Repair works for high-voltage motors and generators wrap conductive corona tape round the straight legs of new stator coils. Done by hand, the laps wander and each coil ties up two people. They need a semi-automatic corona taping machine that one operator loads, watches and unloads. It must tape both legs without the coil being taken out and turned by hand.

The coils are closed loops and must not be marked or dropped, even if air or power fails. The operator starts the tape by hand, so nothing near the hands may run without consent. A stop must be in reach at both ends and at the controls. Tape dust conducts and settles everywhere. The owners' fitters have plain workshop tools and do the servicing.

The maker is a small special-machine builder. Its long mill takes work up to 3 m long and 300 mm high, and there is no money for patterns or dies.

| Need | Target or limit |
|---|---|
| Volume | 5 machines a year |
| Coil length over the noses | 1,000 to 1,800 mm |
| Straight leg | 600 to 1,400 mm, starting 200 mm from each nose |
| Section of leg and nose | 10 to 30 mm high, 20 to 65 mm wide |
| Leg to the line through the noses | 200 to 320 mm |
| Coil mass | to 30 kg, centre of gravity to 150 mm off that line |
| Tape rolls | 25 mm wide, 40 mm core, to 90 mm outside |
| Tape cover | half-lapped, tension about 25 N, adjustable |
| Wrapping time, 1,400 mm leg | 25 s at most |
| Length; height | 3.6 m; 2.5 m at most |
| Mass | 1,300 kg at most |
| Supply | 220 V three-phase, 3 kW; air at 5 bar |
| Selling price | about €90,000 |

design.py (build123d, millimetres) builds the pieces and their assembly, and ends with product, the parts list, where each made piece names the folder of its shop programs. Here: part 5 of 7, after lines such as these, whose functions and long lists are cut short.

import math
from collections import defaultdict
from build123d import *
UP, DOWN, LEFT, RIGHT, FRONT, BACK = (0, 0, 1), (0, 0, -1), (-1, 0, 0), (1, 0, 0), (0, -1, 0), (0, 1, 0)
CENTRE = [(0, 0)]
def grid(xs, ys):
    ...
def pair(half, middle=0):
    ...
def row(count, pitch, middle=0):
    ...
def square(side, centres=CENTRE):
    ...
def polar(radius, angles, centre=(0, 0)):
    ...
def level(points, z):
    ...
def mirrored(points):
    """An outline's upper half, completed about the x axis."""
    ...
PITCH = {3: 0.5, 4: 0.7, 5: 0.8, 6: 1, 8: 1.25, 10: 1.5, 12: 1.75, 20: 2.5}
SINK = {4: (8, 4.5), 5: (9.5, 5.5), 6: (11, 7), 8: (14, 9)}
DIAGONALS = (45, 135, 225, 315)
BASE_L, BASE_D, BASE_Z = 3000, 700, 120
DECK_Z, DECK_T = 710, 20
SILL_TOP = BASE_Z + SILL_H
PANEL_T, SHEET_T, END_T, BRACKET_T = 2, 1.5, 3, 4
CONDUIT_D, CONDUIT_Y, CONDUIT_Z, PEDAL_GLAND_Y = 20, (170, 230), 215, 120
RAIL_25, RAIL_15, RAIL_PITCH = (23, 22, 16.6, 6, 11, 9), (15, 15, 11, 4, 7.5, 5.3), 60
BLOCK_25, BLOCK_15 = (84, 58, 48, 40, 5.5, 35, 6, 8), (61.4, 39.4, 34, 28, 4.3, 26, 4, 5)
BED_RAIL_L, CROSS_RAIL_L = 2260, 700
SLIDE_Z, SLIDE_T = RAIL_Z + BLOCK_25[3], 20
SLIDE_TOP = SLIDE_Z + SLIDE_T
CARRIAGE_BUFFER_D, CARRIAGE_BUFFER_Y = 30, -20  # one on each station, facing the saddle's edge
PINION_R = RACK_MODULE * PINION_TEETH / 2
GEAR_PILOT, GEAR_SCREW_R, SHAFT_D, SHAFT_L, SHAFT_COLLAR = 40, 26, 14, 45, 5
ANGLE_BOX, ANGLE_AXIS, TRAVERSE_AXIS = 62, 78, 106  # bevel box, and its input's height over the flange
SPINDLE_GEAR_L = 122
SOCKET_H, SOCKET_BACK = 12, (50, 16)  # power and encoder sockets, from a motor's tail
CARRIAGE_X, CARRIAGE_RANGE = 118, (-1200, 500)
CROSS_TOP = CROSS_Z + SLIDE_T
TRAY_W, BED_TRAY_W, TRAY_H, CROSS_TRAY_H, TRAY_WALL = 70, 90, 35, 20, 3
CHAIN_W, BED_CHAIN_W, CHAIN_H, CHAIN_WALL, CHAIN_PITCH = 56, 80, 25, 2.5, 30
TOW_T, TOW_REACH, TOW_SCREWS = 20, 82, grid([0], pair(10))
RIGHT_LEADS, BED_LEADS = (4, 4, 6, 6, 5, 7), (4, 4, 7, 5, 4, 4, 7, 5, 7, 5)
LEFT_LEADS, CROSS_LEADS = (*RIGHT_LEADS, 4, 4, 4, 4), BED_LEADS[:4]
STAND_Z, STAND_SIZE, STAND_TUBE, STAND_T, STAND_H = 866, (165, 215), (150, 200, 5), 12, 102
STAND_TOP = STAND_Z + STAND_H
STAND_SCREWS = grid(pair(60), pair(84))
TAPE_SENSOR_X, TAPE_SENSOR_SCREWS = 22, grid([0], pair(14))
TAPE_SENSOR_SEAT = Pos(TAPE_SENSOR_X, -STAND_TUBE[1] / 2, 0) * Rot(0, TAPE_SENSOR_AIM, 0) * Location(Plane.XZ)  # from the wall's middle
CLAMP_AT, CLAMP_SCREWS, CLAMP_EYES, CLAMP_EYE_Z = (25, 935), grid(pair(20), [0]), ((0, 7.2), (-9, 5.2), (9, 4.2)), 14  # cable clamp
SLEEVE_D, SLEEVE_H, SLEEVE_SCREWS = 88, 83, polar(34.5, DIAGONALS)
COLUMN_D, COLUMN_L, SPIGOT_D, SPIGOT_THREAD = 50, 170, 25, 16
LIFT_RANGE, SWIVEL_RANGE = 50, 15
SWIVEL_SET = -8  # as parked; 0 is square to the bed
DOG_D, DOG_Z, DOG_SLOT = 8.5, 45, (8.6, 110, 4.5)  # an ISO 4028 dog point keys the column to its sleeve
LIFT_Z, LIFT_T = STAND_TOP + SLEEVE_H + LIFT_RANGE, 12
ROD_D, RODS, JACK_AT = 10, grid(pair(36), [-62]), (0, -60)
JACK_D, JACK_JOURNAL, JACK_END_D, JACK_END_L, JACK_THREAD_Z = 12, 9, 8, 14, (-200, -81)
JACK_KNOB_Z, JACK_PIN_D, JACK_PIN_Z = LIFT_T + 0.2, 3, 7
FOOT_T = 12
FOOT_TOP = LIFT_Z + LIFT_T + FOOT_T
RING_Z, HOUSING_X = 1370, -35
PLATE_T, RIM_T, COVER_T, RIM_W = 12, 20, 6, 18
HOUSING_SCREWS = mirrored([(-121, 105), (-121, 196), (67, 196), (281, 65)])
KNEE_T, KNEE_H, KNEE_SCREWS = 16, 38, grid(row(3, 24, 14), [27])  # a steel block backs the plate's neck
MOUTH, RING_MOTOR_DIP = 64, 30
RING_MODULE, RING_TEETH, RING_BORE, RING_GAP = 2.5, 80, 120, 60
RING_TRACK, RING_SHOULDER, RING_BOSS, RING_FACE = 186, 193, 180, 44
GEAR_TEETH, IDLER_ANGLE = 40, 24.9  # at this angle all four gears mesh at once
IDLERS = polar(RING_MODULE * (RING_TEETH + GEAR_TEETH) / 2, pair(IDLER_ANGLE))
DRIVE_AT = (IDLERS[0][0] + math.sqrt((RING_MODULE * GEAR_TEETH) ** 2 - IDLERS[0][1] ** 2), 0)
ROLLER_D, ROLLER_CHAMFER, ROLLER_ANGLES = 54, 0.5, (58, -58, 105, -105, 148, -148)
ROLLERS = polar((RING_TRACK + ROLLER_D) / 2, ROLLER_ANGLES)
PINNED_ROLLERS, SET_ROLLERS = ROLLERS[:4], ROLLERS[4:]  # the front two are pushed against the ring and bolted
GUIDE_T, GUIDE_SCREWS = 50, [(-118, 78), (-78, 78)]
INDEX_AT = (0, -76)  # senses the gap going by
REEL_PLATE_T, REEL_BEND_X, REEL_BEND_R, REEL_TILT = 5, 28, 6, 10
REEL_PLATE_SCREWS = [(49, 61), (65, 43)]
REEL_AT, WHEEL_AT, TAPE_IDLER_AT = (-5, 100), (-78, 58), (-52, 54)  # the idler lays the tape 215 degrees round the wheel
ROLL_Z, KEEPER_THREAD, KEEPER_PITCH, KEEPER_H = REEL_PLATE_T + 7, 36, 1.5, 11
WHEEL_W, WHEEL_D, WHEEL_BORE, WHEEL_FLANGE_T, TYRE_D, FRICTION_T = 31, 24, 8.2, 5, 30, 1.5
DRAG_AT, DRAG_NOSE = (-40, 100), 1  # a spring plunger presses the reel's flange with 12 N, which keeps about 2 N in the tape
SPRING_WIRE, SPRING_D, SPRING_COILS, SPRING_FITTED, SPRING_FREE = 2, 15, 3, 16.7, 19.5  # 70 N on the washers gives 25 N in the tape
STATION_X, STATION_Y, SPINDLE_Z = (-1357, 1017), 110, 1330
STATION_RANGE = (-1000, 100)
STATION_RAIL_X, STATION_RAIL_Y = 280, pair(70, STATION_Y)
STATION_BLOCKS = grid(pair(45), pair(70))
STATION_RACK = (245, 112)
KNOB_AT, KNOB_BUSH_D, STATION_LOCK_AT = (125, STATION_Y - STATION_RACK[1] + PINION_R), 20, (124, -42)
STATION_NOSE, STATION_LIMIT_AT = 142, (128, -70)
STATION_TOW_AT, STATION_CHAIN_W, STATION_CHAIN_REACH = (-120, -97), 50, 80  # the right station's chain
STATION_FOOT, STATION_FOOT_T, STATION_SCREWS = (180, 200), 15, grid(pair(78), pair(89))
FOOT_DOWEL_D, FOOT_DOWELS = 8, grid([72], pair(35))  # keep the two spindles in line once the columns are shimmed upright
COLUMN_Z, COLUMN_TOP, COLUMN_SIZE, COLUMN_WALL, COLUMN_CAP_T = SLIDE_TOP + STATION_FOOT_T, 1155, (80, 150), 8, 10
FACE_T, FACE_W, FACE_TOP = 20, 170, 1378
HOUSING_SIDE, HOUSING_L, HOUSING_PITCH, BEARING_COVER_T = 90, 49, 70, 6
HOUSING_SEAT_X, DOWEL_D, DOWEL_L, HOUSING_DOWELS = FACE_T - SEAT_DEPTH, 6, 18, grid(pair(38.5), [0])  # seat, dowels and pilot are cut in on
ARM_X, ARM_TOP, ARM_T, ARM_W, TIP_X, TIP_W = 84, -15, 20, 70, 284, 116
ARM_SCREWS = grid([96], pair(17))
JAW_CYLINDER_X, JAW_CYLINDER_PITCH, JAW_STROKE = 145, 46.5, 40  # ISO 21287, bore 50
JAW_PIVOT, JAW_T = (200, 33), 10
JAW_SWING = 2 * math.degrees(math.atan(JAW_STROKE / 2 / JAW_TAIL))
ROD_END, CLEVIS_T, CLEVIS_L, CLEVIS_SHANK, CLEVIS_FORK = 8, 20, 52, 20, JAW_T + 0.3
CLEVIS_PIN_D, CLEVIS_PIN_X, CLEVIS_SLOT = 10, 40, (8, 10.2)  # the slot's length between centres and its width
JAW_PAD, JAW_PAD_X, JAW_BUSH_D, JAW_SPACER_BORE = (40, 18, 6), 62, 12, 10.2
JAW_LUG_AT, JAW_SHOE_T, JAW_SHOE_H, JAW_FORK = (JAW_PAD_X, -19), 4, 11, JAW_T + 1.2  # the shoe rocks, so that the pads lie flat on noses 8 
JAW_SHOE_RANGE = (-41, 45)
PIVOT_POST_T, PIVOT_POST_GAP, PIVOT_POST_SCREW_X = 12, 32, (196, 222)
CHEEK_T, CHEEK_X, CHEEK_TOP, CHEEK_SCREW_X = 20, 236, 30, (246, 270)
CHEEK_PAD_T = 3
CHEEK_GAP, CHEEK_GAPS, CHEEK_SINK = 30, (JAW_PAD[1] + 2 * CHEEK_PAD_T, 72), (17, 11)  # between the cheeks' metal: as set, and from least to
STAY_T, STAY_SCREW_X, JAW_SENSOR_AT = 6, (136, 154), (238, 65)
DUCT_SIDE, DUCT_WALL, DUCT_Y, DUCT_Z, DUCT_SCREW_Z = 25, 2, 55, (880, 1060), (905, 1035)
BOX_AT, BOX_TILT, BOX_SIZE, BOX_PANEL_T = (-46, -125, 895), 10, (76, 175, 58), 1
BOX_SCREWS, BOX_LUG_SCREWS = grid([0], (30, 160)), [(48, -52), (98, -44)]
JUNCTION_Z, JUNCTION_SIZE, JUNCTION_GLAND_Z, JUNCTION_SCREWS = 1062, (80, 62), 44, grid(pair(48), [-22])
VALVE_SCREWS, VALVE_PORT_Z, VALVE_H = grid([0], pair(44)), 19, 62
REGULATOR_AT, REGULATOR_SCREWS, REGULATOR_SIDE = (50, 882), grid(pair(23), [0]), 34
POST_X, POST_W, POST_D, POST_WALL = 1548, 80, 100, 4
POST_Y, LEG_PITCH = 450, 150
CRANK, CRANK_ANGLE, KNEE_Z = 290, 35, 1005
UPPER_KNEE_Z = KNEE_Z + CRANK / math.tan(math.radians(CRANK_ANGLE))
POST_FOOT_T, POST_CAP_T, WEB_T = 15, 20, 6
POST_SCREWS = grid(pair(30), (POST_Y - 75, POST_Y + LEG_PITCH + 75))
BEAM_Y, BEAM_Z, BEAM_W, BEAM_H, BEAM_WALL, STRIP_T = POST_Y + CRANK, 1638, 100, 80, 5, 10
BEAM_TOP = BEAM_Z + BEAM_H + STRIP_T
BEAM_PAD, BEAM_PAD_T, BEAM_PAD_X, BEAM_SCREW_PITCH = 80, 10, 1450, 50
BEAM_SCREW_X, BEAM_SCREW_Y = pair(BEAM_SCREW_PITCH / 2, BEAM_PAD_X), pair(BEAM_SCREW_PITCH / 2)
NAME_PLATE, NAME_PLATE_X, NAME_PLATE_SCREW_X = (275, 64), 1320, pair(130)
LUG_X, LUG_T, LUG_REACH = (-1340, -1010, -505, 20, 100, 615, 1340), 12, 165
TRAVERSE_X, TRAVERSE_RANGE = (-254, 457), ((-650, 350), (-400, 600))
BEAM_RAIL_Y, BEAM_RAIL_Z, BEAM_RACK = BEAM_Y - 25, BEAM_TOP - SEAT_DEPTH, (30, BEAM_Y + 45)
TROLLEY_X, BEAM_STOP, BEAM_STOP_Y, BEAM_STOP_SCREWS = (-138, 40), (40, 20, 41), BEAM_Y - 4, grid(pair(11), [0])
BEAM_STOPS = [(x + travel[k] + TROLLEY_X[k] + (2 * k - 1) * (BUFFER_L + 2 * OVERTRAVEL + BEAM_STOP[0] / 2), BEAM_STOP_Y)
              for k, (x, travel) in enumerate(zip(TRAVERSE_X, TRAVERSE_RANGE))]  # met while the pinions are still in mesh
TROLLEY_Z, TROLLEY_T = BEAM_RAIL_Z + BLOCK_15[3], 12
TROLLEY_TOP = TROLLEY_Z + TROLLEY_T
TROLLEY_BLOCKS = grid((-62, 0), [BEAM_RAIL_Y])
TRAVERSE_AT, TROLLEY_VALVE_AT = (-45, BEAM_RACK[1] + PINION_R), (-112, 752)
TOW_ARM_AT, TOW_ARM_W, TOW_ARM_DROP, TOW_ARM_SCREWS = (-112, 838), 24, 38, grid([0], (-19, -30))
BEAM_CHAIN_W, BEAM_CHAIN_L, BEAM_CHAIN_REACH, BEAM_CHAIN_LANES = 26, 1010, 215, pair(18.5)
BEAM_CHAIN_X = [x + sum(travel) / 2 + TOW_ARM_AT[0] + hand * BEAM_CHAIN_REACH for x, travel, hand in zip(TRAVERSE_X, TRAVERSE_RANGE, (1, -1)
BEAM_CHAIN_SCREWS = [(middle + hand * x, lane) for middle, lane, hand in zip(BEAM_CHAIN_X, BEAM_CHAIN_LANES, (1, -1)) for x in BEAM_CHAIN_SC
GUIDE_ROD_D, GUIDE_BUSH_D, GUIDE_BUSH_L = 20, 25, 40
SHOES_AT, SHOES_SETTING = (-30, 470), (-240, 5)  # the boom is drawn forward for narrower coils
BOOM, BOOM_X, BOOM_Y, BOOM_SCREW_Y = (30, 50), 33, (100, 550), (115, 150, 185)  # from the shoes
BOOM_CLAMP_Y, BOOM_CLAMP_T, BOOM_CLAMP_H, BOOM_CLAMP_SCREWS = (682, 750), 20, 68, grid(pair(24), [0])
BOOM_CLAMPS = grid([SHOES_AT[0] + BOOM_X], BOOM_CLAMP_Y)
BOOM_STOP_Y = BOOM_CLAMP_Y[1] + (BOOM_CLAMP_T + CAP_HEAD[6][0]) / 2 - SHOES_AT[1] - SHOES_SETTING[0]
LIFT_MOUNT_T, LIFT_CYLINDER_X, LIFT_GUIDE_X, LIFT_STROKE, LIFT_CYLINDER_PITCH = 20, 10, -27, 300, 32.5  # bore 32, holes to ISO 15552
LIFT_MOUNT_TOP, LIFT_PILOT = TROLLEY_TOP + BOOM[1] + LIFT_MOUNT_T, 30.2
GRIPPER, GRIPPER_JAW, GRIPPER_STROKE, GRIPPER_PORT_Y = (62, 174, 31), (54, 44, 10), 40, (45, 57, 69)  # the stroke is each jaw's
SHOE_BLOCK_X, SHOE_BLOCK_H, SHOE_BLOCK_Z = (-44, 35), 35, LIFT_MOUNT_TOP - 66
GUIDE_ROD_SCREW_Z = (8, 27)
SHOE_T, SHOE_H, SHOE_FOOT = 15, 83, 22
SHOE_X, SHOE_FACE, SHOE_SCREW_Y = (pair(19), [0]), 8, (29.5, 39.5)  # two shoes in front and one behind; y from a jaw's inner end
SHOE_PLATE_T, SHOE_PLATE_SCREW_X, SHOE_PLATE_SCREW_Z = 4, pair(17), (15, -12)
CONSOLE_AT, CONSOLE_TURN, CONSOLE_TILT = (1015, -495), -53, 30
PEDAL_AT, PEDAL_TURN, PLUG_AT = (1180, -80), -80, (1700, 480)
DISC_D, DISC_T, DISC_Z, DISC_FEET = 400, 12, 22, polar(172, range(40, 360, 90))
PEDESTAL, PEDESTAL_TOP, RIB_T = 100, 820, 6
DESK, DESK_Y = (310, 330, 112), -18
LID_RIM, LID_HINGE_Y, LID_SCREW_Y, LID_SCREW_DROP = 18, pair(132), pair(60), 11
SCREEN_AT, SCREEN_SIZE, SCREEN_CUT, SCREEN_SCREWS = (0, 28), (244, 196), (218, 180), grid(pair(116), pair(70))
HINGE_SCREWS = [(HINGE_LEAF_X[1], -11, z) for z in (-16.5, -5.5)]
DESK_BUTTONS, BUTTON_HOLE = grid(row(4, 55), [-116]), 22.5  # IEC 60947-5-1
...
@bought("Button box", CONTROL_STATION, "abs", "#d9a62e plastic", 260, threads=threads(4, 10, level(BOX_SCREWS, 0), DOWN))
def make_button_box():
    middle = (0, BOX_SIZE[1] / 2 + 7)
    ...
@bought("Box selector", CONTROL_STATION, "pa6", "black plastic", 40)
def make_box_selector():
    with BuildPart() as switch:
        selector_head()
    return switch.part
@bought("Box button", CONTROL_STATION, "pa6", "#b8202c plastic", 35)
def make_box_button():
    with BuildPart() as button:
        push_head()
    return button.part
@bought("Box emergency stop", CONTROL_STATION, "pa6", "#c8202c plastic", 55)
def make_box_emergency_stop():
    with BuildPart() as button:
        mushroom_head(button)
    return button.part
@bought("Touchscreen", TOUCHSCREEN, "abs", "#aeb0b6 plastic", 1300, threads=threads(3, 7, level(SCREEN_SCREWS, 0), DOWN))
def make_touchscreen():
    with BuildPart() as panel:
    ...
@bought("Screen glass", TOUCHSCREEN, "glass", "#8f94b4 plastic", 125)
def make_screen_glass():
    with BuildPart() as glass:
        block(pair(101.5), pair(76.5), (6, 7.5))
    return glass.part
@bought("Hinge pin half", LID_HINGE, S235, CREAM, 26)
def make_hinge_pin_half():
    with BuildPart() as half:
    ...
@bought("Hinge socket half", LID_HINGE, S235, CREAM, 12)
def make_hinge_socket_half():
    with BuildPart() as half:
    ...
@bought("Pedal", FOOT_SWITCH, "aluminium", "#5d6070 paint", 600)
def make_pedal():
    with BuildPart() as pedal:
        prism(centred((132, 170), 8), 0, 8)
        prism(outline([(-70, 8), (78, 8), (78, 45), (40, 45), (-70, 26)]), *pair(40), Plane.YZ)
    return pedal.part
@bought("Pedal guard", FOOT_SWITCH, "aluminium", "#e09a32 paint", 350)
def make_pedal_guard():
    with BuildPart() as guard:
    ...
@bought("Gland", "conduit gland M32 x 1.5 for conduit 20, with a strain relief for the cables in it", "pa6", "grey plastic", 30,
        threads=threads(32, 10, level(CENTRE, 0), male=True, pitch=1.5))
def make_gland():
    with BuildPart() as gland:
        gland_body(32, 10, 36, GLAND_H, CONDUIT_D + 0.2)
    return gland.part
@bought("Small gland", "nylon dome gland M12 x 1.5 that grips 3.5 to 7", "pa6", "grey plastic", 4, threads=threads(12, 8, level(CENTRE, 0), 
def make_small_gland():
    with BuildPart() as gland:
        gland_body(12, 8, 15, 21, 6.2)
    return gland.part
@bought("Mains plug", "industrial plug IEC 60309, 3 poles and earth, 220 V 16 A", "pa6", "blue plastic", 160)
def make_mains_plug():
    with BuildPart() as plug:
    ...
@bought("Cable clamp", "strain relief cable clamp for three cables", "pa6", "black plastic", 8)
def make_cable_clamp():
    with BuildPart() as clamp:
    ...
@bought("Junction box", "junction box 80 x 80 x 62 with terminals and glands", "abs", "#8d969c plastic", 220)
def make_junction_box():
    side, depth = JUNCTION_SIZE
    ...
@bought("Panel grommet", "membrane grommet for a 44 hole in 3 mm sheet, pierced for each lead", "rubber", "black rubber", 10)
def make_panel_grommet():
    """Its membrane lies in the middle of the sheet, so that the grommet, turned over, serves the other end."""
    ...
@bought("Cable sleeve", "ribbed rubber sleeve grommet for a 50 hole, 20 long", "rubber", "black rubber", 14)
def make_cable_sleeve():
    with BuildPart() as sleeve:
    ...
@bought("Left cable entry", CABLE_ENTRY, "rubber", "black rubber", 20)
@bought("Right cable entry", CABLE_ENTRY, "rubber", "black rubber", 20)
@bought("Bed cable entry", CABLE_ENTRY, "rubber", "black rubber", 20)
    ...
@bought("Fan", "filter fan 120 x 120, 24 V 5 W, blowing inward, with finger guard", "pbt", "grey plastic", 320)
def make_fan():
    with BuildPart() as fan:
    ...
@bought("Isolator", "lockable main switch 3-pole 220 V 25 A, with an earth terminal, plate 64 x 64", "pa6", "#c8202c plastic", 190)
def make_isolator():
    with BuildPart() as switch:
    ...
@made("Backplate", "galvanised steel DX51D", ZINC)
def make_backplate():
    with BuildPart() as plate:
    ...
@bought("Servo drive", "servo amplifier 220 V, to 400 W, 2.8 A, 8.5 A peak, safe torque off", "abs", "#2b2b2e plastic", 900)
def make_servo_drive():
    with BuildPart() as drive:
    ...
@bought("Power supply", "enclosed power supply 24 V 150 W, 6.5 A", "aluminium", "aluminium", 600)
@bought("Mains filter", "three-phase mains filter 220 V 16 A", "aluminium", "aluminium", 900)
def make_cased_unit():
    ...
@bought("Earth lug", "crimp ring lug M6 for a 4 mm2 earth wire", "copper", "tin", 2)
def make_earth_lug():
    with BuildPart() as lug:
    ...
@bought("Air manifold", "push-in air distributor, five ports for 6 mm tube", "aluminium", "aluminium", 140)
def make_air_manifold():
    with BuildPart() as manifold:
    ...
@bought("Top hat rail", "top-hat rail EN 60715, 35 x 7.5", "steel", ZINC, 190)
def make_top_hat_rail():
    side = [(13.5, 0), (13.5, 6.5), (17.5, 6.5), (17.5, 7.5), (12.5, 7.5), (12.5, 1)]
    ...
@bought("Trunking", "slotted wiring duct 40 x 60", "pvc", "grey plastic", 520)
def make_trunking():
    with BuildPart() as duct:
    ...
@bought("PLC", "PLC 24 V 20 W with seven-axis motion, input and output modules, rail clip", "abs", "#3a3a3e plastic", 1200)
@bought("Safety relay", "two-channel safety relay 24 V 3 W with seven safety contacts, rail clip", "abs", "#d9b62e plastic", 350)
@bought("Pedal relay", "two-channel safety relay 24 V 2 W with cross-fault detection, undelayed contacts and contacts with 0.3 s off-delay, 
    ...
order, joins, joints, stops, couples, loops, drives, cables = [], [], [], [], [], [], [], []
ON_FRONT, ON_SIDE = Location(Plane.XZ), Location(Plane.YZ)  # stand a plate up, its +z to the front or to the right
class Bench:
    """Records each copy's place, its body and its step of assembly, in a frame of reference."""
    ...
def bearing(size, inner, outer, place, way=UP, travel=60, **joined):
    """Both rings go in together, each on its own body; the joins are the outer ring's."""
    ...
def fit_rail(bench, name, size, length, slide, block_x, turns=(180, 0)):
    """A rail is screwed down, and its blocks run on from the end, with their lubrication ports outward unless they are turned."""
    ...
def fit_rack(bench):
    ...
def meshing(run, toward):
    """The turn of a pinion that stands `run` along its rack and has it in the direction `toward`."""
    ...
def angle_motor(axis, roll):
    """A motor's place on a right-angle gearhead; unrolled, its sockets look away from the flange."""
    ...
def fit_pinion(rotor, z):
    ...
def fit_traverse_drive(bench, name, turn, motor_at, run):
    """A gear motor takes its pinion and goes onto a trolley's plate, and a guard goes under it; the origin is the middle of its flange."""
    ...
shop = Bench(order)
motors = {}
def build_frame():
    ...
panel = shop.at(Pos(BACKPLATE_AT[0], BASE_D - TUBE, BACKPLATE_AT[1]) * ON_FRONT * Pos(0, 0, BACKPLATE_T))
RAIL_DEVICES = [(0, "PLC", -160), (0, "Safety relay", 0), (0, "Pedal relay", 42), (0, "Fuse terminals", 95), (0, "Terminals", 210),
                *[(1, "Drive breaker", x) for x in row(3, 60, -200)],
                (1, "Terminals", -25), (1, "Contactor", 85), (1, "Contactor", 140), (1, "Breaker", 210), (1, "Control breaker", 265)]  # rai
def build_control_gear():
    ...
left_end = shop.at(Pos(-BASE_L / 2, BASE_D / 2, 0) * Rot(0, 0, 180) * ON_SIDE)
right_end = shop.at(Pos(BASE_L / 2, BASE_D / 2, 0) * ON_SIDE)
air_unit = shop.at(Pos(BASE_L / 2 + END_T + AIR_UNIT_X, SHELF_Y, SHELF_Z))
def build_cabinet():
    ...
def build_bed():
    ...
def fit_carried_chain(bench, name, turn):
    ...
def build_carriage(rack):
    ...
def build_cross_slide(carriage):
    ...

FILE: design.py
def build_head_stand(cross):
    stand = cross.aside()
    bottom = stand.put("Stand bottom", Pos(0, 0, STAND_Z))
    wall = stand.put("Stand wall", Pos(0, 0, STAND_Z + STAND_H / 2), weld=bottom)
    top = stand.put("Stand top", Pos(0, 0, STAND_TOP - STAND_T), weld=wall)
    sleeve = stand.put("Column sleeve", Pos(0, 0, STAND_TOP))
    stand.screws(8, 90, level(SLEEVE_SCREWS, STAND_TOP + SLEEVE_H - SINK[8][1]))
    stand.at(Pos(0, 0, STAND_TOP)).put("Grease nipple", facing(SLEEVE_NIPPLE_AT, SLEEVE_NIPPLE_WAY), SLEEVE_NIPPLE_WAY, 30)
    face = stand.at(Pos(0, 0, STAND_Z + STAND_H / 2) * TAPE_SENSOR_SEAT)
    face.put("Tape sensor")
    face.screws(4, 8, level(TAPE_SENSOR_SCREWS, 4), head="Button")
    back = stand.at(Pos(CLAMP_AT[0], STAND_TUBE[1] / 2, CLAMP_AT[1]) * Rot(-90, 0, 0))
    back.put("Cable clamp")
    back.screws(4, 8, level(CLAMP_SCREWS, 3), head="Button")

    lift = stand.joint("head lift", "slide", (0, 0, LIFT_Z), range=list(pair(LIFT_RANGE))).at(Pos(0, 0, LIFT_Z))
    cap = lift.aside()
    plate = cap.put("Lift plate")
    cap.put("Lift skirt", way=DOWN, weld=plate)
    cap.put("Head column", way=DOWN, press=plate)
    jack = lift.at(Pos(*JACK_AT)).joint("head jack", "hinge", range=list(pair(360 * LIFT_RANGE / PITCH[JACK_D])))
    screw = jack.put("Jack screw")
    lift.mount("lift", cap)
    stand.put("Dog screw", facing((0, COLUMN_D / 2 - DOG_SLOT[2] + 0.3, STAND_TOP + DOG_Z), BACK), BACK, 40)
    stand.put("Dog screw nut", facing((0, SLEEVE_D / 2, STAND_TOP + DOG_Z), BACK), BACK, 40)
    knob = jack.put("Jack knob", Pos(0, 0, JACK_KNOB_Z))
    jack.put("Knob pin", facing((-7, 0, JACK_KNOB_Z + JACK_PIN_Z), RIGHT), RIGHT, press=[screw, knob])
    lift.spread("Stop rod", [Pos(*p) for p in RODS], DOWN, 260)
    washers = lift.spread("Large washer M6", [Pos(*p, -ROD_L - 1.6) for p in RODS], DOWN)
    lift.screws(6, 10, level(RODS, -ROD_L - 1.6), DOWN, travel=80)
    lift.screws(6, 20, level(RODS, LIFT_T))
    couples.append({"follows": "head lift", "drive": "head jack", "ratio": PITCH[JACK_D] / 360, "between": [top, screw]})
    stops.append({"joint": "head lift", "at": -LIFT_RANGE, "between": [plate, sleeve]})
    stops.append({"joint": "head lift", "at": LIFT_RANGE, "between": [washers[0], top]})

    cross.spread("Stand pillar", [Pos(*p, CROSS_TOP) for p in STAND_SCREWS])
    cross.mount("head stand", stand)
    cross.screws(8, 65, level(STAND_SCREWS, STAND_Z + STAND_T), travel=320)
    return cross.at(body="head lift")


def fit_wheel(head, name, piece, at, way, turn=0):
    """A roller or idler gear with its two bearings, between spacers on a pin or a bolt."""
    seat = head.at(Pos(*at))
    wheel = seat.joint(name, "hinge").aside()
    body = wheel.put(piece, Rot(0, 0, turn))
    for z in (2, 10):
        bearing(6000, wheel.at(body=head.body), wheel, Pos(0, 0, z), press=body)
    wheel.at(body=head.body).put("Bearing spacer", way=DOWN)
    seat.mount(name, wheel, way, 40)
    if at in SET_ROLLERS:
        seat.screws(10, 50, level(CENTRE, -PLATE_T), DOWN)
    else:
        seat.put("Axle pin", Pos(0, 0, 1 - PLATE_T), press="Housing plate-1")
    seat.put("Bearing spacer", Pos(0, 0, RIM_T - 2))
    return body


def build_reel(ring, number):
    unit = ring.aside()
    plate = unit.put("Reel plate")
    tilted = unit.at(REEL_PLANE)
    pin = tilted.at(Pos(*REEL_AT))
    pin.put("Reel pin", way=DOWN, press=plate)
    reel = pin.joint(f"reel {number}", "hinge")
    hub = reel.aside()
    body = hub.put("Reel hub")
    for z in (2, 10):
        bearing(6000, hub.at(body="ring"), hub, Pos(0, 0, REEL_PLATE_T + z), press=body)
    pin.put("Bearing spacer", Pos(0, 0, REEL_PLATE_T))
    pin.mount(f"reel hub {number}", hub)
    pin.put("Bearing spacer", Pos(0, 0, REEL_PLATE_T + 18))
    pin.put("Locking nut M10", Pos(0, 0, REEL_PLATE_T + 20))
    reel.put("Tape roll", Pos(0, 0, ROLL_Z))
    reel.put("Keeper disc", Pos(0, 0, KEEPER_Z))
    tilted.put("Drag plunger", Pos(*DRAG_AT, ROLL_Z - 3), DOWN, 30)

    idler = tilted.at(Pos(*TAPE_IDLER_AT, REEL_PLATE_T))
    idler.joint(f"tape idler {number}", "hinge").put("Tape idler", Pos(0, 0, 0.1))
    idler.put("Idler screw")

    tilted.put("Tension stud", Pos(*WHEEL_AT), DOWN, press=plate)
    stud = tilted.at(Pos(*WHEEL_AT, REEL_PLATE_T))
    stud.put("Friction washer")
    wheel = stud.joint(f"tension wheel {number}", "hinge").at(Pos(0, 0, FRICTION_T))
    wheel.put("Wheel tyre", Pos(0, 0, WHEEL_FLANGE_T), glue=wheel.put("Tension wheel"))
    z = FRICTION_T + WHEEL_W
    for name, height in (("Large washer M8", 2), ("Tension spring", SPRING_FITTED), ("Washer M8", 1.6), ("Tension nut", 0)):
        stud.put(name, Pos(0, 0, z))
        z += height
    ring.mount(f"reel unit {number}", unit)
    ring.spread("Lock washer M6", [Pos(*p, REEL_PLATE_T) for p in REEL_PLATE_SCREWS])
    ring.screws(6, 16, level(REEL_PLATE_SCREWS, REEL_PLATE_T + 1.8))


pieces["Tape roll"] = {"bought": "corona protection tape 25 wide, on a 40 core", "material": "card", "finish": "#d8952a plastic", "grams": 150, "prop": True}

def build_ring_head(lift):
    lock = lift.at(Pos(*SWIVEL_LOCK_AT, FOOT_TOP + 2)).joint("swivel lock", "screw", pitch=PITCH[8], range=[0, 60])
    swivel = lift.joint("head swivel", "hinge", (0, 0, FOOT_TOP), range=list(pair(SWIVEL_RANGE, -SWIVEL_SET)),
                        after={"swivel lock": 60}, holds_by=["Lever washer-1", "Head foot-1"])
    upright = swivel.aside(Rot(0, 0, SWIVEL_SET))
    head = upright.at(Pos(HOUSING_X, 0, RING_Z) * ON_SIDE)
    head.put("Housing plate")
    upright.put("Head knee", Pos(HOUSING_X, 0, FOOT_TOP), RIGHT)
    upright.screws(8, 25, [(HOUSING_X - PLATE_T, y, FOOT_TOP + z) for y, z in KNEE_SCREWS], LEFT)
    upright.put("Head foot", Pos(0, 0, FOOT_TOP - FOOT_T), DOWN)
    upright.screws(6, 20, level(NECK_SCREWS, FOOT_TOP - FOOT_T + SINK[6][1]), DOWN)

    ring = head.joint("ring", "hinge")
    ratio = RING_TEETH / GEAR_TEETH
    idlers = [fit_wheel(head, f"idler gear {k}", "Idler gear", at, UP, (1 + ratio) * angle + 180 / GEAR_TEETH)
              for k, (at, angle) in enumerate(zip(IDLERS, pair(IDLER_ANGLE)), 1)]
    gear = ring.put("Ring gear")
    for k, (at, angle) in enumerate(zip(ROLLERS, ROLLER_ANGLES), 1):
        roller = fit_wheel(head, f"roller {k}", "Guide roller", at, (*polar(1, [angle + math.copysign(25, angle) * (abs(angle) < 90)])[0], 0))
        couples.append({"follows": f"roller {k}", "drive": "ring", "between": [roller, gear], "friction": True})

    # The gear motor lies behind the axle pins, and goes on once they are pressed in
    centre = head.at(Pos(*DRIVE_AT))
    rotor = centre.joint("drive gear", "hinge")
    flange_at = Pos(0, 0, -PLATE_T) * Rot(180, 0, 0)
    case = centre.at(flange_at * Rot(0, 0, 180 - RING_MOTOR_DIP))
    motors["ring"] = case.at(angle_motor(ANGLE_AXIS, 90))
    gearhead, _, shaft = centre.fit([case.lay("Ring gearhead"), motors["ring"].lay("Ring motor"), rotor.lay("Ring shaft", flange_at)], DOWN)
    centre.at(Rot(0, 0, RING_MOTOR_DIP)).screws(5, 16, level(polar(GEAR_SCREW_R, DIAGONALS), -SINK[5][1]))
    driver = rotor.put("Drive gear")
    rotor.put("Large washer M5", Pos(0, 0, DRIVE_HUB_Z[1]))
    rotor.screws(5, 12, level(CENTRE, DRIVE_HUB_Z[1] + 1.5))  # with thread locker
    couples.append({"follows": "idler gear 1", "drive": "ring", "ratio": -ratio, "between": [idlers[0], gear]})
    couples.append({"follows": "drive gear", "drive": "idler gear 1", "ratio": -1, "between": [driver, idlers[0]]})
    couples.append({"follows": "idler gear 2", "drive": "drive gear", "ratio": -1, "between": [idlers[1], driver]})

    head.put("Housing rim")
    head.put("Grease nipple", facing(RIM_NIPPLE_AT, RIGHT), RIGHT, 30)
    head.put("Swivel knob", facing(SWIVEL_KNOB_AT, SWIVEL_KNOB_WAY), SWIVEL_KNOB_WAY, 30)
    head.put("Housing cover", Pos(0, 0, RIM_T))
    head.screws(6, 35, level(HOUSING_SCREWS, RIM_T + COVER_T))
    head.spread("Locking nut M10", [Pos(*p, RIM_T + COVER_T) for p in SET_ROLLERS])
    head.spread("Work guide", [Pos(0, 0, -PLATE_T - GUIDE_T / 2) * Rot(turn, 0, 0) for turn in (0, 180)], DOWN)
    seats = level(mirrored(GUIDE_SCREWS), -PLATE_T - GUIDE_T - 1.6)
    head.spread("Large washer M6", [Pos(*p) for p in seats], DOWN, 20)
    head.screws(6, 60, seats, DOWN)
    head.put("Sensor", facing((*INDEX_AT, -0.5), DOWN), DOWN)
    head.put("Sensor nut", facing((*INDEX_AT, -PLATE_T), DOWN), DOWN)
    for k, turn in enumerate((0, 180), 1):
        build_reel(ring.at(Pos(0, 0, RING_FACE) * Rot(0, 0, turn)), k)
    drives.append({"joint": "ring", "by": [gearhead, shaft], "rated": 11, "peak": 33, "speed": 1200, "brake": True})

    lift.mount("ring head", upright, UP, 14)
    lift.put("Swivel washer", Pos(0, 0, LIFT_Z + SPIGOT_L), RIGHT)
    lift.screws(8, 16, level(CENTRE, LIFT_Z + SPIGOT_L + 3), travel=20)
    lift.put("Lever washer", Pos(*SWIVEL_LOCK_AT, FOOT_TOP), UP, 20)
    lock.put("Swivel lever", Rot(0, 0, 20), UP, 30)
    return head


def build_clamp(station, side):
    """Spindle, drive and jaw of one station."""
    axis = station.at(Pos(0, 0, SPINDLE_Z))
    face = axis.at(ON_SIDE)
    name = f"{side} spindle"
    turning = axis.joint(name, "hinge", (SPINDLE_SHOULDER_X, 0, 0), RIGHT, range=[-180, 180])
    rotor = turning.at(ON_SIDE)
    outboard = Rot(180, 0, 0)
    motors[side] = face.at(outboard * Pos(0, 0, SPINDLE_GEAR_L))
    gearhead, _, shaft = face.fit([face.lay("Spindle gearhead", outboard), motors[side].lay("Spindle motor"), rotor.lay("Spindle drive shaft", outboard)], DOWN, 60)
    face.screws(5, 25, level(polar(GEAR_SCREW_R, DIAGONALS), HOUSING_SEAT_X - SINK[5][1]))
    cartridge = face.aside()
    cartridge.put("Spindle housing", Pos(0, 0, HOUSING_SEAT_X))
    for x in SPINDLE_BEARING_X:
        bearing(7207, cartridge.at(body=name), cartridge, Pos(0, 0, x))
    cartridge.at(body=name).put("Spindle")
    cartridge.at(body=name).put("Spindle lock nut", Pos(0, 0, SPINDLE_BEARING_X[0] - 8), DOWN)
    face.mount(name, cartridge, UP, 80)
    face.put("Bearing cover", Pos(0, 0, SPINDLE_SHOULDER_X))
    face.screws(8, 70, level(square(HOUSING_PITCH), SPINDLE_SHOULDER_X + BEARING_COVER_T))
    drives.append({"joint": name, "by": [gearhead, shaft], "rated": 40, "peak": 64, "speed": 60, "brake": True})

    clamp = turning.aside()
    under = ARM_TOP - ARM_T
    arm = clamp.put("Clamp arm", Pos(0, 0, ARM_TOP))
    clamp.put("Jaw pad", Pos(JAW_PIVOT[0] + JAW_PAD_X, 0, ARM_TOP), glue=arm)
    cylinder = clamp.at(Pos(JAW_CYLINDER_X, 0, under))
    rod = cylinder.joint(f"{side} jaw cylinder", "slide", range=[0, JAW_STROKE])
    by = cylinder.fit([cylinder.lay("Jaw cylinder"), rod.lay("Jaw rod")], DOWN)
    cylinder.screws(8, 25, level(square(JAW_CYLINDER_PITCH), ARM_T - SINK[8][1]))
    rod.put("Rod stud", Pos(0, 0, 23))  # with thread locker
    rod.put("Clevis", Location(Plane(origin=(0, 0, ROD_END), x_dir=UP, z_dir=FRONT)))
    posts = clamp.spread("Pivot post", [Pos(0, y, 0) * ON_FRONT for y in PIVOT_POST_Y])
    clamp.screws(6, 25, level(PIVOT_POST_SCREWS, under + SINK[6][1]), DOWN)
    for k, way in enumerate((FRONT, BACK), 1):
        seat = clamp.at(Pos(0, way[1] * (CHEEK_GAP + CHEEK_T) / 2, 0))
        cheek = seat.joint(f"{side} cheek {k}", "slide", (CHEEK_SCREW_X[0], 0, ARM_TOP), way, range=[(gap - CHEEK_GAP) / 2 for gap in CHEEK_GAPS])
        padded = cheek.aside()
        metal = padded.put("Jaw cheek", ON_FRONT)
        joints[-1]["holds_by"] = [metal, arm]
        padded.put("Cheek pad", Pos(0, -way[1] * (CHEEK_T + CHEEK_PAD_T) / 2, 0) * ON_FRONT, (0, -way[1], 0), glue=metal)
        cheek.mount(f"{side} cheek {k}", padded, travel=100)
        heads = level(grid(CHEEK_SCREW_X, [0]), under + CHEEK_SINK[1] - 1.6)
        cheek.spread("Washer M8", [Pos(*p) for p in heads], DOWN)
        cheek.screws(8, 25, heads, DOWN)
    pivot = clamp.at(ON_FRONT * Pos(*JAW_PIVOT))
    jaw = pivot.joint(f"{side} jaw", "hinge").aside(Rot(0, 0, JAW_SWING))
    lever = jaw.put("Jaw lever")
    jaw.put("Jaw bush", Pos(0, 0, -JAW_T / 2), press=lever)
    rocker = jaw.at(Pos(*JAW_LUG_AT)).joint(f"{side} jaw shoe", "hinge", range=list(JAW_SHOE_RANGE))
    shoe = rocker.put("Jaw shoe", way=FRONT)
    washers = rocker.spread("Wave washer", [Pos(0, 0, z - 0.25) for z in pair((JAW_T + JAW_FORK) / 4)], BACK, 60)
    joints[-1]["holds_by"] = [washers[0], lever]
    rocker.put("Dowel", Pos(0, 0, -DOWEL_L / 2), press=shoe)
    rocker.put("Jaw pad", Pos(0, -JAW_SHOE_H) * ON_FRONT, FRONT, glue=shoe)
    clamp.mount(f"{side} jaw", jaw)
    pivot.spread("Jaw spacer", [Pos(0, 0, -PIVOT_POST_GAP / 2), Pos(0, 0, PIVOT_POST_GAP / 2 - JAW_SPACER_L)], BACK)
    pivot.put("Jaw pin", Pos(0, 0, -27.5), press=posts)
    eye = rod.at(Pos(0, 0, ROD_END + CLEVIS_PIN_X), jaw.body)
    eye.put("Clevis pin", facing((0, -CLEVIS_T / 2, 0), FRONT), FRONT)
    eye.put("Pin clip", Location(Plane(origin=(0, CLEVIS_T / 2 + 0.25, 0), x_dir=DOWN, z_dir=BACK)), UP, 60)
    loops.append({"between": [rod.body, jaw.body], "at": eye.point(), "axis": rod.way(BACK), "type": "slot", "along": rod.way(RIGHT)})
    drives.append({"joint": rod.body, "by": by, "rated": 880, "peak": 980, "speed": 80, "brake": True})
    stay = clamp.at(Pos(0, ARM_W / 2 + STAY_T, 0) * ON_FRONT)
    stay.put("Sensor stay", way=DOWN)
    stay.screws(5, 12, level(grid(STAY_SCREW_X, [ARM_TOP - ARM_T / 2]), 0), DOWN)
    stay.put("Sensor", facing((*JAW_SENSOR_AT, STAY_T + 28), DOWN), DOWN)
    stay.put("Sensor nut", facing((*JAW_SENSOR_AT, 0), DOWN), DOWN)
    turning.mount(f"{side} clamp", clamp, RIGHT, 60)
    turning.screws(8, 25, level(ARM_SCREWS, under + SINK[8][1]), DOWN)
    return turning


def build_station(station, side, hand, bolt):
    """hand is 1 at the left end and -1 at the right, where the station is turned round."""
    column = station.aside()
    foot = column.put("Column foot", Pos(0, 0, SLIDE_TOP))
    tube = column.put("Column tube", Pos(-COLUMN_SIZE[0] / 2, 0, COLUMN_Z), weld=foot)
    column.put("Column cap", Pos(-COLUMN_SIZE[0] / 2, 0, COLUMN_TOP), weld=tube)
    face = column.put("Column face", Pos(0, 0, SPINDLE_Z) * ON_SIDE, RIGHT, weld=[foot, tube])
    column.spread("Column gusset", [Pos(FACE_T, y, COLUMN_Z) * ON_FRONT for y in pair(77)], RIGHT, weld=[foot, face])
    column.at(Pos(0, 0, SPINDLE_Z) * ON_SIDE).spread("Dowel", [Pos(*p, HOUSING_SEAT_X - 10) for p in HOUSING_DOWELS], press=face)
    station.mount(f"{side} column", column)
    station.screws(8, bolt, level(STATION_SCREWS, COLUMN_Z))
    valve = station.at(Pos(-COLUMN_SIZE[0] / 2, 0, COLUMN_TOP + COLUMN_CAP_T))
    valve.put("Valve")
    valve.screws(5, 16, level(VALVE_SCREWS, 6), travel=80)
    outboard = station.at(Pos(-COLUMN_SIZE[0], 0, JUNCTION_Z) * Rot(0, 0, 180) * ON_SIDE)
    outboard.put("Junction box")
    outboard.screws(5, 10, level(JUNCTION_SCREWS, 4), head="Button", travel=80)
    station.put("Hose duct", Pos(FACE_T + DUCT_SIDE / 2, hand * DUCT_Y, DUCT_Z[0]), RIGHT)
    station.screws(5, 10, [(FACE_T + DUCT_WALL, hand * DUCT_Y, z) for z in DUCT_SCREW_Z], RIGHT, "Button", 50)

    place = BOX_PLACE if hand > 0 else Pos(2 * BOX_AT[0], 0, 0) * Rot(0, 0, 180) * BOX_PLACE
    box = station.aside(place)
    box.put(f"{side.capitalize()} box bracket")
    heads = [box.lay(name, Pos(0, y, BOX_SIZE[2] + BOX_PANEL_T)) for name, y in zip(("Box emergency stop", "Box button", "Box selector"), row(3, 48, 98))]
    box.fit([box.lay("Button box"), *heads], BACK, 220)
    box.screws(4, 12, level(BOX_SCREWS, -BRACKET_T), DOWN, "Button")
    station.mount(f"{side} button box", box, RIGHT, 250)
    station.at(place).screws(5, 12, [(hand * (BOX_LUG_X + BRACKET_T), y, z) for y, z in BOX_LUG_SCREWS], (hand, 0, 0), "Button")
    return station, build_clamp(station, side), box


def press_foot_dowels(bench, base):
    bench.spread("Foot dowel", [Pos(*p, COLUMN_Z - 30) for p in FOOT_DOWELS], press=base)


def build_stations(rack):
    left = shop.at(Pos(STATION_X[0], STATION_Y, 0))
    plinth = left.aside()
    press_foot_dowels(plinth, plinth.put("Station plinth", Pos(0, 0, DECK_Z)))
    left.mount("station plinth", plinth)

    right = shop.joint("station", "slide", (STATION_X[1], STATION_RAIL_Y[0], SLIDE_Z), RIGHT, range=list(STATION_RANGE),
                       after={"station lock": 90, "carriage": CARRIAGE_RANGE[0]}, holds_by=["Station lever-1", "Deck-1"])
    right = right.at(Pos(STATION_X[1], STATION_Y, 0) * Rot(0, 0, 180))
    slide = right.aside()
    plate = slide.put("Station slide", Pos(0, 0, SLIDE_Z))
    press_foot_dowels(slide, plate)
    slide.put("Knob bush", Pos(*KNOB_AT, SLIDE_TOP), press=plate)
    knob = slide.at(Pos(*KNOB_AT, KNOB_Z)).joint("station knob", "hinge").at(meshing(STATION_RACK[0] - STATION_X[1] + KNOB_AT[0], -90))
    knob.put("Setting knob")
    knob.put("Knob key", Pos(0, 0, KNOB_KEY_Z), RIGHT, 20)
    pinion = fit_pinion(knob, -KNOB_SHAFT_L)
    couples.append({"follows": "station knob", "drive": "station", "ratio": math.degrees(1 / PINION_R), "between": [pinion, rack]})
    slide.put("Sensor", Pos(*STATION_LIMIT_AT, SLIDE_Z))
    slide.put("Sensor nut", Pos(*STATION_LIMIT_AT, SLIDE_TOP))
    for bench, x in ((left, STATION_FOOT[0] / 2), (slide, STATION_NOSE)):
        bench.put("Carriage buffer", facing((x, CARRIAGE_BUFFER_Y, SLIDE_Z + SLIDE_T / 2), RIGHT), RIGHT, 30)
    right.mount("station slide", slide)
    right.screws(6, 20, level(square(BLOCK_25[5], STATION_BLOCKS), SLIDE_TOP - SINK[6][1]))
    fit_carried_chain(right.at(Pos(*STATION_TOW_AT, SLIDE_TOP) * Rot(0, 0, -90)), "Station chain carried run", -90)
    both = [build_station(left, "left", 1, 90), build_station(right, "right", -1, 30)]
    right.at(Pos(*STATION_LOCK_AT, DECK_Z + 63)).joint("station lock", "screw", pitch=PITCH[12], range=[0, 90]).put("Station lever", Rot(0, 0, 140))
    face = right.at(Pos(FACE_T, *REGULATOR_AT) * ON_SIDE)
    face.put("Regulator")
    face.screws(4, 10, level(REGULATOR_SCREWS, 3), head="Button", travel=60)
    return both


def build_portal():
    for side, sign in (("left", -1), ("right", 1)):
        post = shop.aside(Pos(sign * POST_X, 0, 0))
        foot = post.put("Post foot", Pos(0, 0, DECK_Z))
        tops, web = [], []
        for y in (POST_Y, POST_Y + LEG_PITCH):
            lower = post.put("Lower post tube", Pos(0, y, POST_Z), RIGHT, weld=[foot, *web])
            slanted = post.put("Slanted post tube", Pos(0, y, KNEE_Z) * Rot(-CRANK_ANGLE, 0, 0), RIGHT, weld=[lower, *web])
            tops.append(post.put("Upper post tube", Pos(0, y + CRANK, UPPER_KNEE_Z), RIGHT, weld=[slanted, *web]))
            web = web or [post.put("Post web", Pos(0, POST_Y, POST_Z) * ON_SIDE, RIGHT, weld=[lower, slanted, tops[0]])]
        cap = post.put("Post cap", Pos(0, BEAM_Y, CAP_Z + POST_CAP_T / 2) * Rot(0, 90 + 90 * sign, 0), weld=tops)
        post.put("Cable sleeve", Pos(0, BEAM_Y + LEG_PITCH, BEAM_Z), press=cap)
        shop.mount(f"{side} post", post)
        shop.screws(12, 35, level(shifted(POST_SCREWS, (sign * POST_X, 0)), POST_Z))
    beam = shop.aside(Pos(0, BEAM_Y, BEAM_Z + BEAM_H / 2))
    tube = beam.put("Beam")
    beam.put("Beam strip", Pos(0, 0, BEAM_H / 2), weld=tube)
    for way in (LEFT, RIGHT):
        beam.put("Beam pad", Pos(way[0] * BEAM_PAD_X, 0, BEAM_WALL - BEAM_H / 2), way, weld=tube)
        beam.put("Beam end", Rot(0, 0, 90 - 90 * way[0]) * Pos(BASE_L / 2 - 10, 0, 0) * ON_SIDE, way, weld=tube)
    beam.spread("Tray lug", [Pos(x, 0, -BEAM_H / 2 - LUG_T) for x in LUG_X], DOWN, weld=tube)
    gutter = beam.at(Pos(0, LUG_REACH, -BEAM_H / 2))
    gutter.clinch(4, level(BEAM_CHAIN_SCREWS, 0), DOWN, gutter.put("Beam tray"))
    beam.screws(5, 10, [(x, LUG_REACH, TRAY_WALL - BEAM_H / 2) for x in LUG_X], head="Button", travel=60)
    gutter.spread("Beam chain lying run", [Pos(x, lane, TRAY_WALL) * Rot(0, 0, turn) for x, lane, turn in zip(BEAM_CHAIN_X, BEAM_CHAIN_LANES, (0, 180))])
    gutter.screws(4, 8, level(BEAM_CHAIN_SCREWS, TRAY_WALL + CHAIN_WALL), head="Button", travel=60)
    beam.spread("Name plate", [Pos(x, -BEAM_W / 2, 0) * ON_FRONT for x in pair(NAME_PLATE_X)], FRONT)
    beam.screws(4, 8, [(at + x, -BEAM_W / 2 - PANEL_T, 0) for at in pair(NAME_PLATE_X) for x in NAME_PLATE_SCREW_X], FRONT, "Button")
    shop.mount("beam", beam)
    shop.screws(8, 35, [(sign * x, BEAM_Y + y, CAP_Z) for sign in (-1, 1) for x, y in grid(BEAM_SCREW_X, BEAM_SCREW_Y)], DOWN)


def build_gripper(shoe, side):
    """Hangs under the shoe block, between two plates."""
    unit = shoe.aside()
    jaws = [unit.joint(f"{side} {name}", "slide", (0, 0, -GRIPPER[2]), way, range=[0, GRIPPER_STROKE]).at(Rot(0, 0, turn) * Pos(0, GRIPPER_STROKE, -GRIPPER[2]))
            for name, way, turn in (("grip", BACK, 180), ("rear grip", FRONT, 0))]
    body, front, rear = unit.fit([unit.lay("Gripper"), *[jaw.lay("Gripper jaw") for jaw in jaws]])
    for jaw, xs in zip(jaws, SHOE_X):
        jaw.spread("Support shoe", [Pos(x, 0, -GRIPPER_JAW[2]) * ON_SIDE for x in xs], DOWN)
        jaw.screws(4, 30, level(grid(xs, SHOE_SCREW_Y), -GRIPPER_JAW[2] - SHOE_FOOT), DOWN, head="Flange", travel=100)
    shoe.mount(f"{side} gripper", unit, DOWN)
    for way in (FRONT, BACK):
        shoe.put("Shoe plate", Pos(0, way[1] * (GRIPPER[1] + SHOE_PLATE_T) / 2, 0) * ON_FRONT, way, 4)
        shoe.screws(5, 16, [(x, way[1] * (GRIPPER[1] / 2 + SHOE_PLATE_T), z) for x, z in grid(SHOE_PLATE_SCREW_X, SHOE_PLATE_SCREW_Z)], way)
    couples.append({"follows": jaws[1].body, "drive": jaws[0].body, "ratio": 1, "between": [rear, front], "unit": True})
    drives.append({"joint": jaws[0].body, "by": [body, front], "rated": 125, "peak": 140, "speed": 80, "brake": True})


def build_support(trolley, side):
    """Boom, lift cylinder and gripper of one trolley."""
    unit = trolley.joint(f"{side} boom", "slide", (*BOOM_CLAMPS[0], TROLLEY_TOP), BACK, range=list(SHOES_SETTING)).aside(Pos(*SHOES_AT))
    setting = joints[-1]
    mount = unit.put("Lift mount", Pos(0, 0, LIFT_MOUNT_TOP - LIFT_MOUNT_T))
    unit.put("Guide bush", Pos(LIFT_GUIDE_X, 0, LIFT_MOUNT_TOP - LIFT_MOUNT_T), press=mount)
    cap = Pos(LIFT_CYLINDER_X, 0, LIFT_MOUNT_TOP)
    lift = unit.joint(f"{side} support", "slide", tuple(cap.position), DOWN, range=[0, LIFT_STROKE])
    by = unit.fit([unit.lay("Lift cylinder", cap), lift.lay("Lift rod", cap)])
    unit.at(cap).screws(6, 35, level(square(LIFT_CYLINDER_PITCH), -LIFT_MOUNT_T), DOWN)
    drives.append({"joint": lift.body, "by": by, "rated": 340, "peak": 400, "speed": 150, "brake": True})
    shoe = lift.at(Pos(0, 0, SHOE_BLOCK_Z))
    shoe.put("Rod nut", Pos(LIFT_CYLINDER_X, 0, SHOE_BLOCK_H), DOWN)
    shoe.put("Shoe block", way=DOWN)
    shoe.put("Lift guide rod", Pos(LIFT_GUIDE_X, 0, 0), UP, 480)
    shoe.spread("Set screw", [facing((LIFT_GUIDE_X - GUIDE_ROD_D / 2 - 5, 0, z), LEFT) for z in GUIDE_ROD_SCREW_Z], LEFT, 20)
    build_gripper(shoe, side)
    boom = unit.put("Lift boom", Pos(BOOM_X, 0, TROLLEY_TOP), DOWN)
    unit.screws(8, 35, level(grid([BOOM_X], BOOM_SCREW_Y), LIFT_MOUNT_TOP))
    stop, = unit.screws(6, 12, [(BOOM_X, BOOM_STOP_Y, TROLLEY_TOP + BOOM[1])])
    trolley.mount(unit.body, unit, FRONT, 400)
    clamps = trolley.spread("Boom clamp", [Pos(*at, TROLLEY_TOP) * ON_FRONT for at in BOOM_CLAMPS])
    trolley.screws(8, 80, [q for at in BOOM_CLAMPS for q in level(shifted(BOOM_CLAMP_SCREWS, at), TROLLEY_TOP + BOOM_CLAMP_H)])
    setting["holds_by"] = [clamps[0], boom]
    stops.extend({"joint": unit.body, "at": end, "between": list(two)} for end, *two in zip(SHOES_SETTING, (stop, mount), reversed(clamps)))
    return unit, shoe


def build_overhead_unit(side, x, travel, lane, rack):
    name = f"{side} traverse"
    trolley = shop.joint(name, "slide", (x, BEAM_RAIL_Y, TROLLEY_Z), RIGHT, range=list(travel)).at(Pos(x, 0, 0))
    for (at, y), turn in zip(TROLLEY_BLOCKS, (180, 0)):
        trolley.put("Beam block", Pos(at, y, BEAM_RAIL_Z) * Rot(0, 0, turn), RIGHT, BED_RAIL_L / 2 - x - at + 60)
    deck = trolley.aside()
    deck.put("Trolley plate", Pos(0, 0, TROLLEY_Z))
    for edge, way in zip(TROLLEY_X, (LEFT, RIGHT)):  # they meet the beam's stops, or the other trolley's buffer
        deck.put("Buffer", facing((edge, BEAM_STOP_Y, TROLLEY_Z + TROLLEY_T / 2), way), way, 30)
    pinion, motors[name], by = fit_traverse_drive(deck.at(Pos(*TRAVERSE_AT, TROLLEY_TOP)), f"{name} pinion", 180 * (x < 0),
                                                  angle_motor(TRAVERSE_AXIS, -math.copysign(90, x)), x + TRAVERSE_AT[0] - BEAM_RACK[0])
    deck.put(f"{side.capitalize()} tow arm", Pos(*TOW_ARM_AT, TROLLEY_Z) * ON_FRONT, DOWN)
    deck.screws(5, 12, level(shifted(TOW_ARM_SCREWS, TOW_ARM_AT), TROLLEY_Z - BRACKET_T), DOWN, travel=70)
    trolley.mount(name, deck)
    end = trolley.at(Pos(TOW_ARM_AT[0], BEAM_Y + LUG_REACH + lane, TROLLEY_Z - TOW_ARM_DROP) * Rot(0, 0, 180 * (x > 0)))
    end.put("Beam chain carried run")
    end.screws(4, 8, level(chain_screws(BEAM_CHAIN_W), CHAIN_WALL), head="Button", travel=40)
    trolley.screws(4, 12, level(square(BLOCK_15[5], TROLLEY_BLOCKS), TROLLEY_TOP - SINK[4][1]))
    couples.append({"follows": f"{name} pinion", "drive": name, "ratio": -math.degrees(1 / PINION_R), "between": [pinion, rack]})
    drives.append({"joint": name, "by": by, "rated": 300, "peak": 600, "speed": 100, "brake": False})
    valve = trolley.at(Pos(*TROLLEY_VALVE_AT, TROLLEY_TOP))
    valve.put("Twin valve", way=LEFT, travel=200)
    valve.screws(5, 16, level(VALVE_SCREWS, 6))
    return trolley, *build_support(trolley, side)


def build_overhead():
    rail = shop.at(Pos(0, BEAM_RAIL_Y, BEAM_RAIL_Z))
    fit_rail(rail, "Beam rail", RAIL_15, BED_RAIL_L, None, [])
    rack = fit_rack(shop.at(Pos(*BEAM_RACK, BEAM_TOP)))
    units = [build_overhead_unit(*unit, rack) for unit in zip(("left", "right"), TRAVERSE_X, TRAVERSE_RANGE, BEAM_CHAIN_LANES)]
    shop.spread("Beam stop", [Pos(*at, BEAM_TOP) for at in BEAM_STOPS])
    shop.screws(6, 50, [q for at in BEAM_STOPS for q in level(shifted(BEAM_STOP_SCREWS, at), BEAM_TOP + BEAM_STOP[2])])
    return units


def build_console():
    console = shop.aside(Pos(*CONSOLE_AT, 0) * Rot(0, 0, CONSOLE_TURN))
    top = DISC_Z + DISC_T
    foot = console.put("Console disc", Pos(0, 0, DISC_Z))
    post = console.put("Console post", Pos(0, 0, top), weld=foot)
    for turn in range(0, 360, 90):
        console.at(Rot(0, 0, turn)).put("Console rib", Pos(PEDESTAL / 2, 0, top) * ON_FRONT, RIGHT, 200, weld=[foot, post])
    desk = console.at(Pos(0, 0, PEDESTAL_TOP) * Rot(CONSOLE_TILT, 0, 0) * Pos(0, DESK_Y, 0))
    box = desk.put("Console box", weld=post)
    for way, spots in ((RIGHT, LID_NUTS), (LEFT, HINGE_NUTS)):
        desk.clinch(4, [(x + way[0] * PANEL_T, y, z) for x, y, z in spots], way, box)
    console.spread("Thin nut M10", [Pos(*p, DISC_Z - 5) for p in DISC_FEET], DOWN)
    console.spread("Console foot", [Pos(*p) for p in DISC_FEET], DOWN)
    lid = desk.aside(Pos(0, 0, DESK[2] + PANEL_T))
    sheet = lid.put("Console lid", Rot(0, 180, 0))
    hinges = [lid.at(Pos(LID_SIZE[0] / 2 + 5, y, -LID_RIM) * ON_FRONT) for y in LID_HINGE_Y]
    for hinge in hinges:
        hinge.fit([hinge.lay("Hinge pin half"), hinge.lay("Hinge socket half", weld=sheet)], RIGHT)
    lid.fit([lid.lay("Touchscreen", Pos(*SCREEN_AT)), lid.lay("Screen glass", Pos(*SCREEN_AT), glue="Touchscreen-1")])
    lid.screws(3, 8, level(shifted(SCREEN_SCREWS, SCREEN_AT), -PANEL_T), DOWN, "Button", 60)
    for name, at in zip(("Selector", "Selector", "Push button", "Emergency stop"), DESK_BUTTONS):
        lid.put(name, Pos(*at))
    lid.spread("Button nut", [Pos(*at, -PANEL_T - 6) for at in DESK_BUTTONS], DOWN)
    desk.mount("console lid", lid)
    desk.screws(4, 8, [(-LID_SIZE[0] / 2, y, DESK[2] + PANEL_T - LID_SCREW_DROP) for y in LID_SCREW_Y], LEFT, "Button")
    for hinge in hinges:
        Bench(console.steps, hinge.frame).screws(4, 8, HINGE_SCREWS, RIGHT, "Button")
    shop.mount("console", console, FRONT)
    return console, lid


build_frame()
build_control_gear()
build_cabinet()
carriage_rack, station_rack = build_bed()
carriage = build_carriage(carriage_rack)
cross = build_cross_slide(carriage)
head = build_ring_head(build_head_stand(cross))
stations = build_stations(station_rack)
build_portal()
trolleys = build_overhead()
console, console_lid = build_console()
pedal = shop.at(Pos(*PEDAL_AT, 0) * Rot(0, 0, PEDAL_TURN))
pedal.fit([pedal.lay("Pedal"), pedal.lay("Pedal guard")], FRONT)
plug = shop.at(facing((*PLUG_AT, 30), BACK))
plug.put("Mains plug")


# ---------------------------------------------------------------- cables and hoses

MOTOR_LEAD, ENCODER_LEAD, CONTROL_LEAD, SENSOR_LEAD = (7, "black rubber"), (5, "black rubber"), (6, "black rubber"), (4, "black rubber")
MAINS_LEAD, MAINS_LINK, CONSOLE_LEAD, EARTH_WIRE = (10, "black rubber"), (8, "black rubber"), (8, "grey plastic"), (4, "green plastic")
REED_LEAD, OIL_TUBE = (3, "black rubber"), (4, "#b8a060 plastic")

AIR_TUBE, AIR_HOSE, CONDUIT = (6, "#9a9a92 plastic"), (10, "black rubber"), (CONDUIT_D, "#8e8e9a plastic")
SIDES = ("left", "right")
DRIVE_GROUPS = (("left", "left traverse", "feed"), ("cross", "ring"), ("right traverse", "right"))  # each behind a breaker
DRIVE_ORDER = [motor for group in DRIVE_GROUPS for motor in group]
CHAIN_LOW, CHAIN_HIGH = DECK_Z + TRAY_WALL + CHAIN_H / 2, SLIDE_TOP + TOW_T + CHAIN_H / 2
ENTRY_SEATS = [shifted(entry_seats(leads), feed) for leads, feed in zip((LEFT_LEADS, RIGHT_LEADS, BED_LEADS), DECK_FEEDS)]
*LIMIT_SEATS, PUMP_SEAT, OIL_SEAT = ENTRY_SEATS[0][len(RIGHT_LEADS):]
floor_lanes = iter(range(440, 90, -10))


def on(bench, *points):
    return [(bench.body, Vector(*bench.point(p))) for p in points]


def run(lead, *stretches, radius=None):
    """Lays a cable along a line of corners, and rounds each corner."""
    d, finish = lead
    owners, spots = zip(*[corner for stretch in stretches for corner in stretch])
    legs = [b - a for a, b in zip(spots, spots[1:])]
    ways = [leg.normalized() for leg in legs]
    wanted = [0, *[(radius or 5 * d) * math.tan(math.radians(a.get_angle(b) / 2)) for a, b in zip(ways, ways[1:])], 0]
    room = [min(1, leg.length / (a + b or 1)) for leg, a, b in zip(legs, wanted, wanted[1:])]
    cuts = [cut * min(before, after) for cut, before, after in zip(wanted, [1, *room], [*room, 1])]
    way_points = []
    for k, way in enumerate(ways):
        for owner, spot in ((owners[k], spots[k] + way * cuts[k]), (owners[k + 1], spots[k + 1] - way * cuts[k + 1])):
            if not way_points or math.dist(way_points[-1][1], tuple(spot)) > 0.5:
                way_points.append([owner, [round(c, 2) for c in spot], [round(c, 4) for c in way]])
    cables.append({"d": d, "finish": finish, "through": way_points})


def socket(motor, size, which, out=35):
    """The last stretch into a motor's power socket (0) or encoder socket (1)."""
    side, length = size
    return on(motors[motor], *[(0, side / 2 + SOCKET_H + gap, length - SOCKET_BACK[which]) for gap in (out, 0)])


def drive_port(motor, which):
    """A servo drive's motor (0), encoder (1) or supply (2) plug."""
    return panel.point((DRIVE_X[DRIVE_ORDER.index(motor)], DRIVE_Z + DRIVE_PLUGS[which], DRIVE_DEPTH))


def device_port(number, x=0, y=0):
    rail, name, along = RAIL_DEVICES[number]
    return panel.point((DIN_AT[rail][0] + along + x, DIN_AT[rail][1] + y, DEVICE_SIZES[name][2]))


PLC, RELAY, PEDAL_RELAY, FUSES, LOW_TERMINALS, *DRIVE_BREAKERS, MAINS_TERMINALS, SECOND_CONTACTOR, FIRST_CONTACTOR, BREAKER, CONTROL_BREAKER = range(len(RAIL_DEVICES))
plc_ports = (device_port(PLC, x, y) for y, x in grid(pair(14), row(9, 24)))
low_ports = (device_port(LOW_TERMINALS, x, y) for y, x in grid(pair(8), row(6, 22)))
air_ports = (panel.point((MANIFOLD_AT[0], MANIFOLD_AT[1] + y, MANIFOLD_H)) for y in MANIFOLD_PORTS)


def inside(port, *onward):
    """From a port on the backplate, down to a lane of its own on the cabinet's floor, along it, and on to the points given."""
    x, y, z = onward[0][0], next(floor_lanes), SILL_TOP + SHEET_T + 6
    lane = [(port[0], y, z), (x, y, z)] if abs(x - port[0]) > 80 else []
    return on(shop, port, (port[0], y, port[2]), *lane, *onward)


def jumper(lead, a, b, out=0):
    """Links two ports on the backplate."""
    y = min(a[1], b[1]) - 5 * lead[0] - out
    run(lead, on(shop, a, (a[0], y, a[2]), (b[0], y, b[2]), b))


def daisy_chain(start, y, out, xs=DRIVE_X):
    """From drive to drive, by a pair of plugs on each."""
    plugs = [[panel.point((x + end, DRIVE_Z + y, DRIVE_DEPTH - SOCKET_H)) for end in pair(14)] for x in xs]
    for a, b in zip([start, *[ends[1] for ends in plugs]], [ends[0] for ends in plugs]):
        jumper(SENSOR_LEAD, a, b, out)
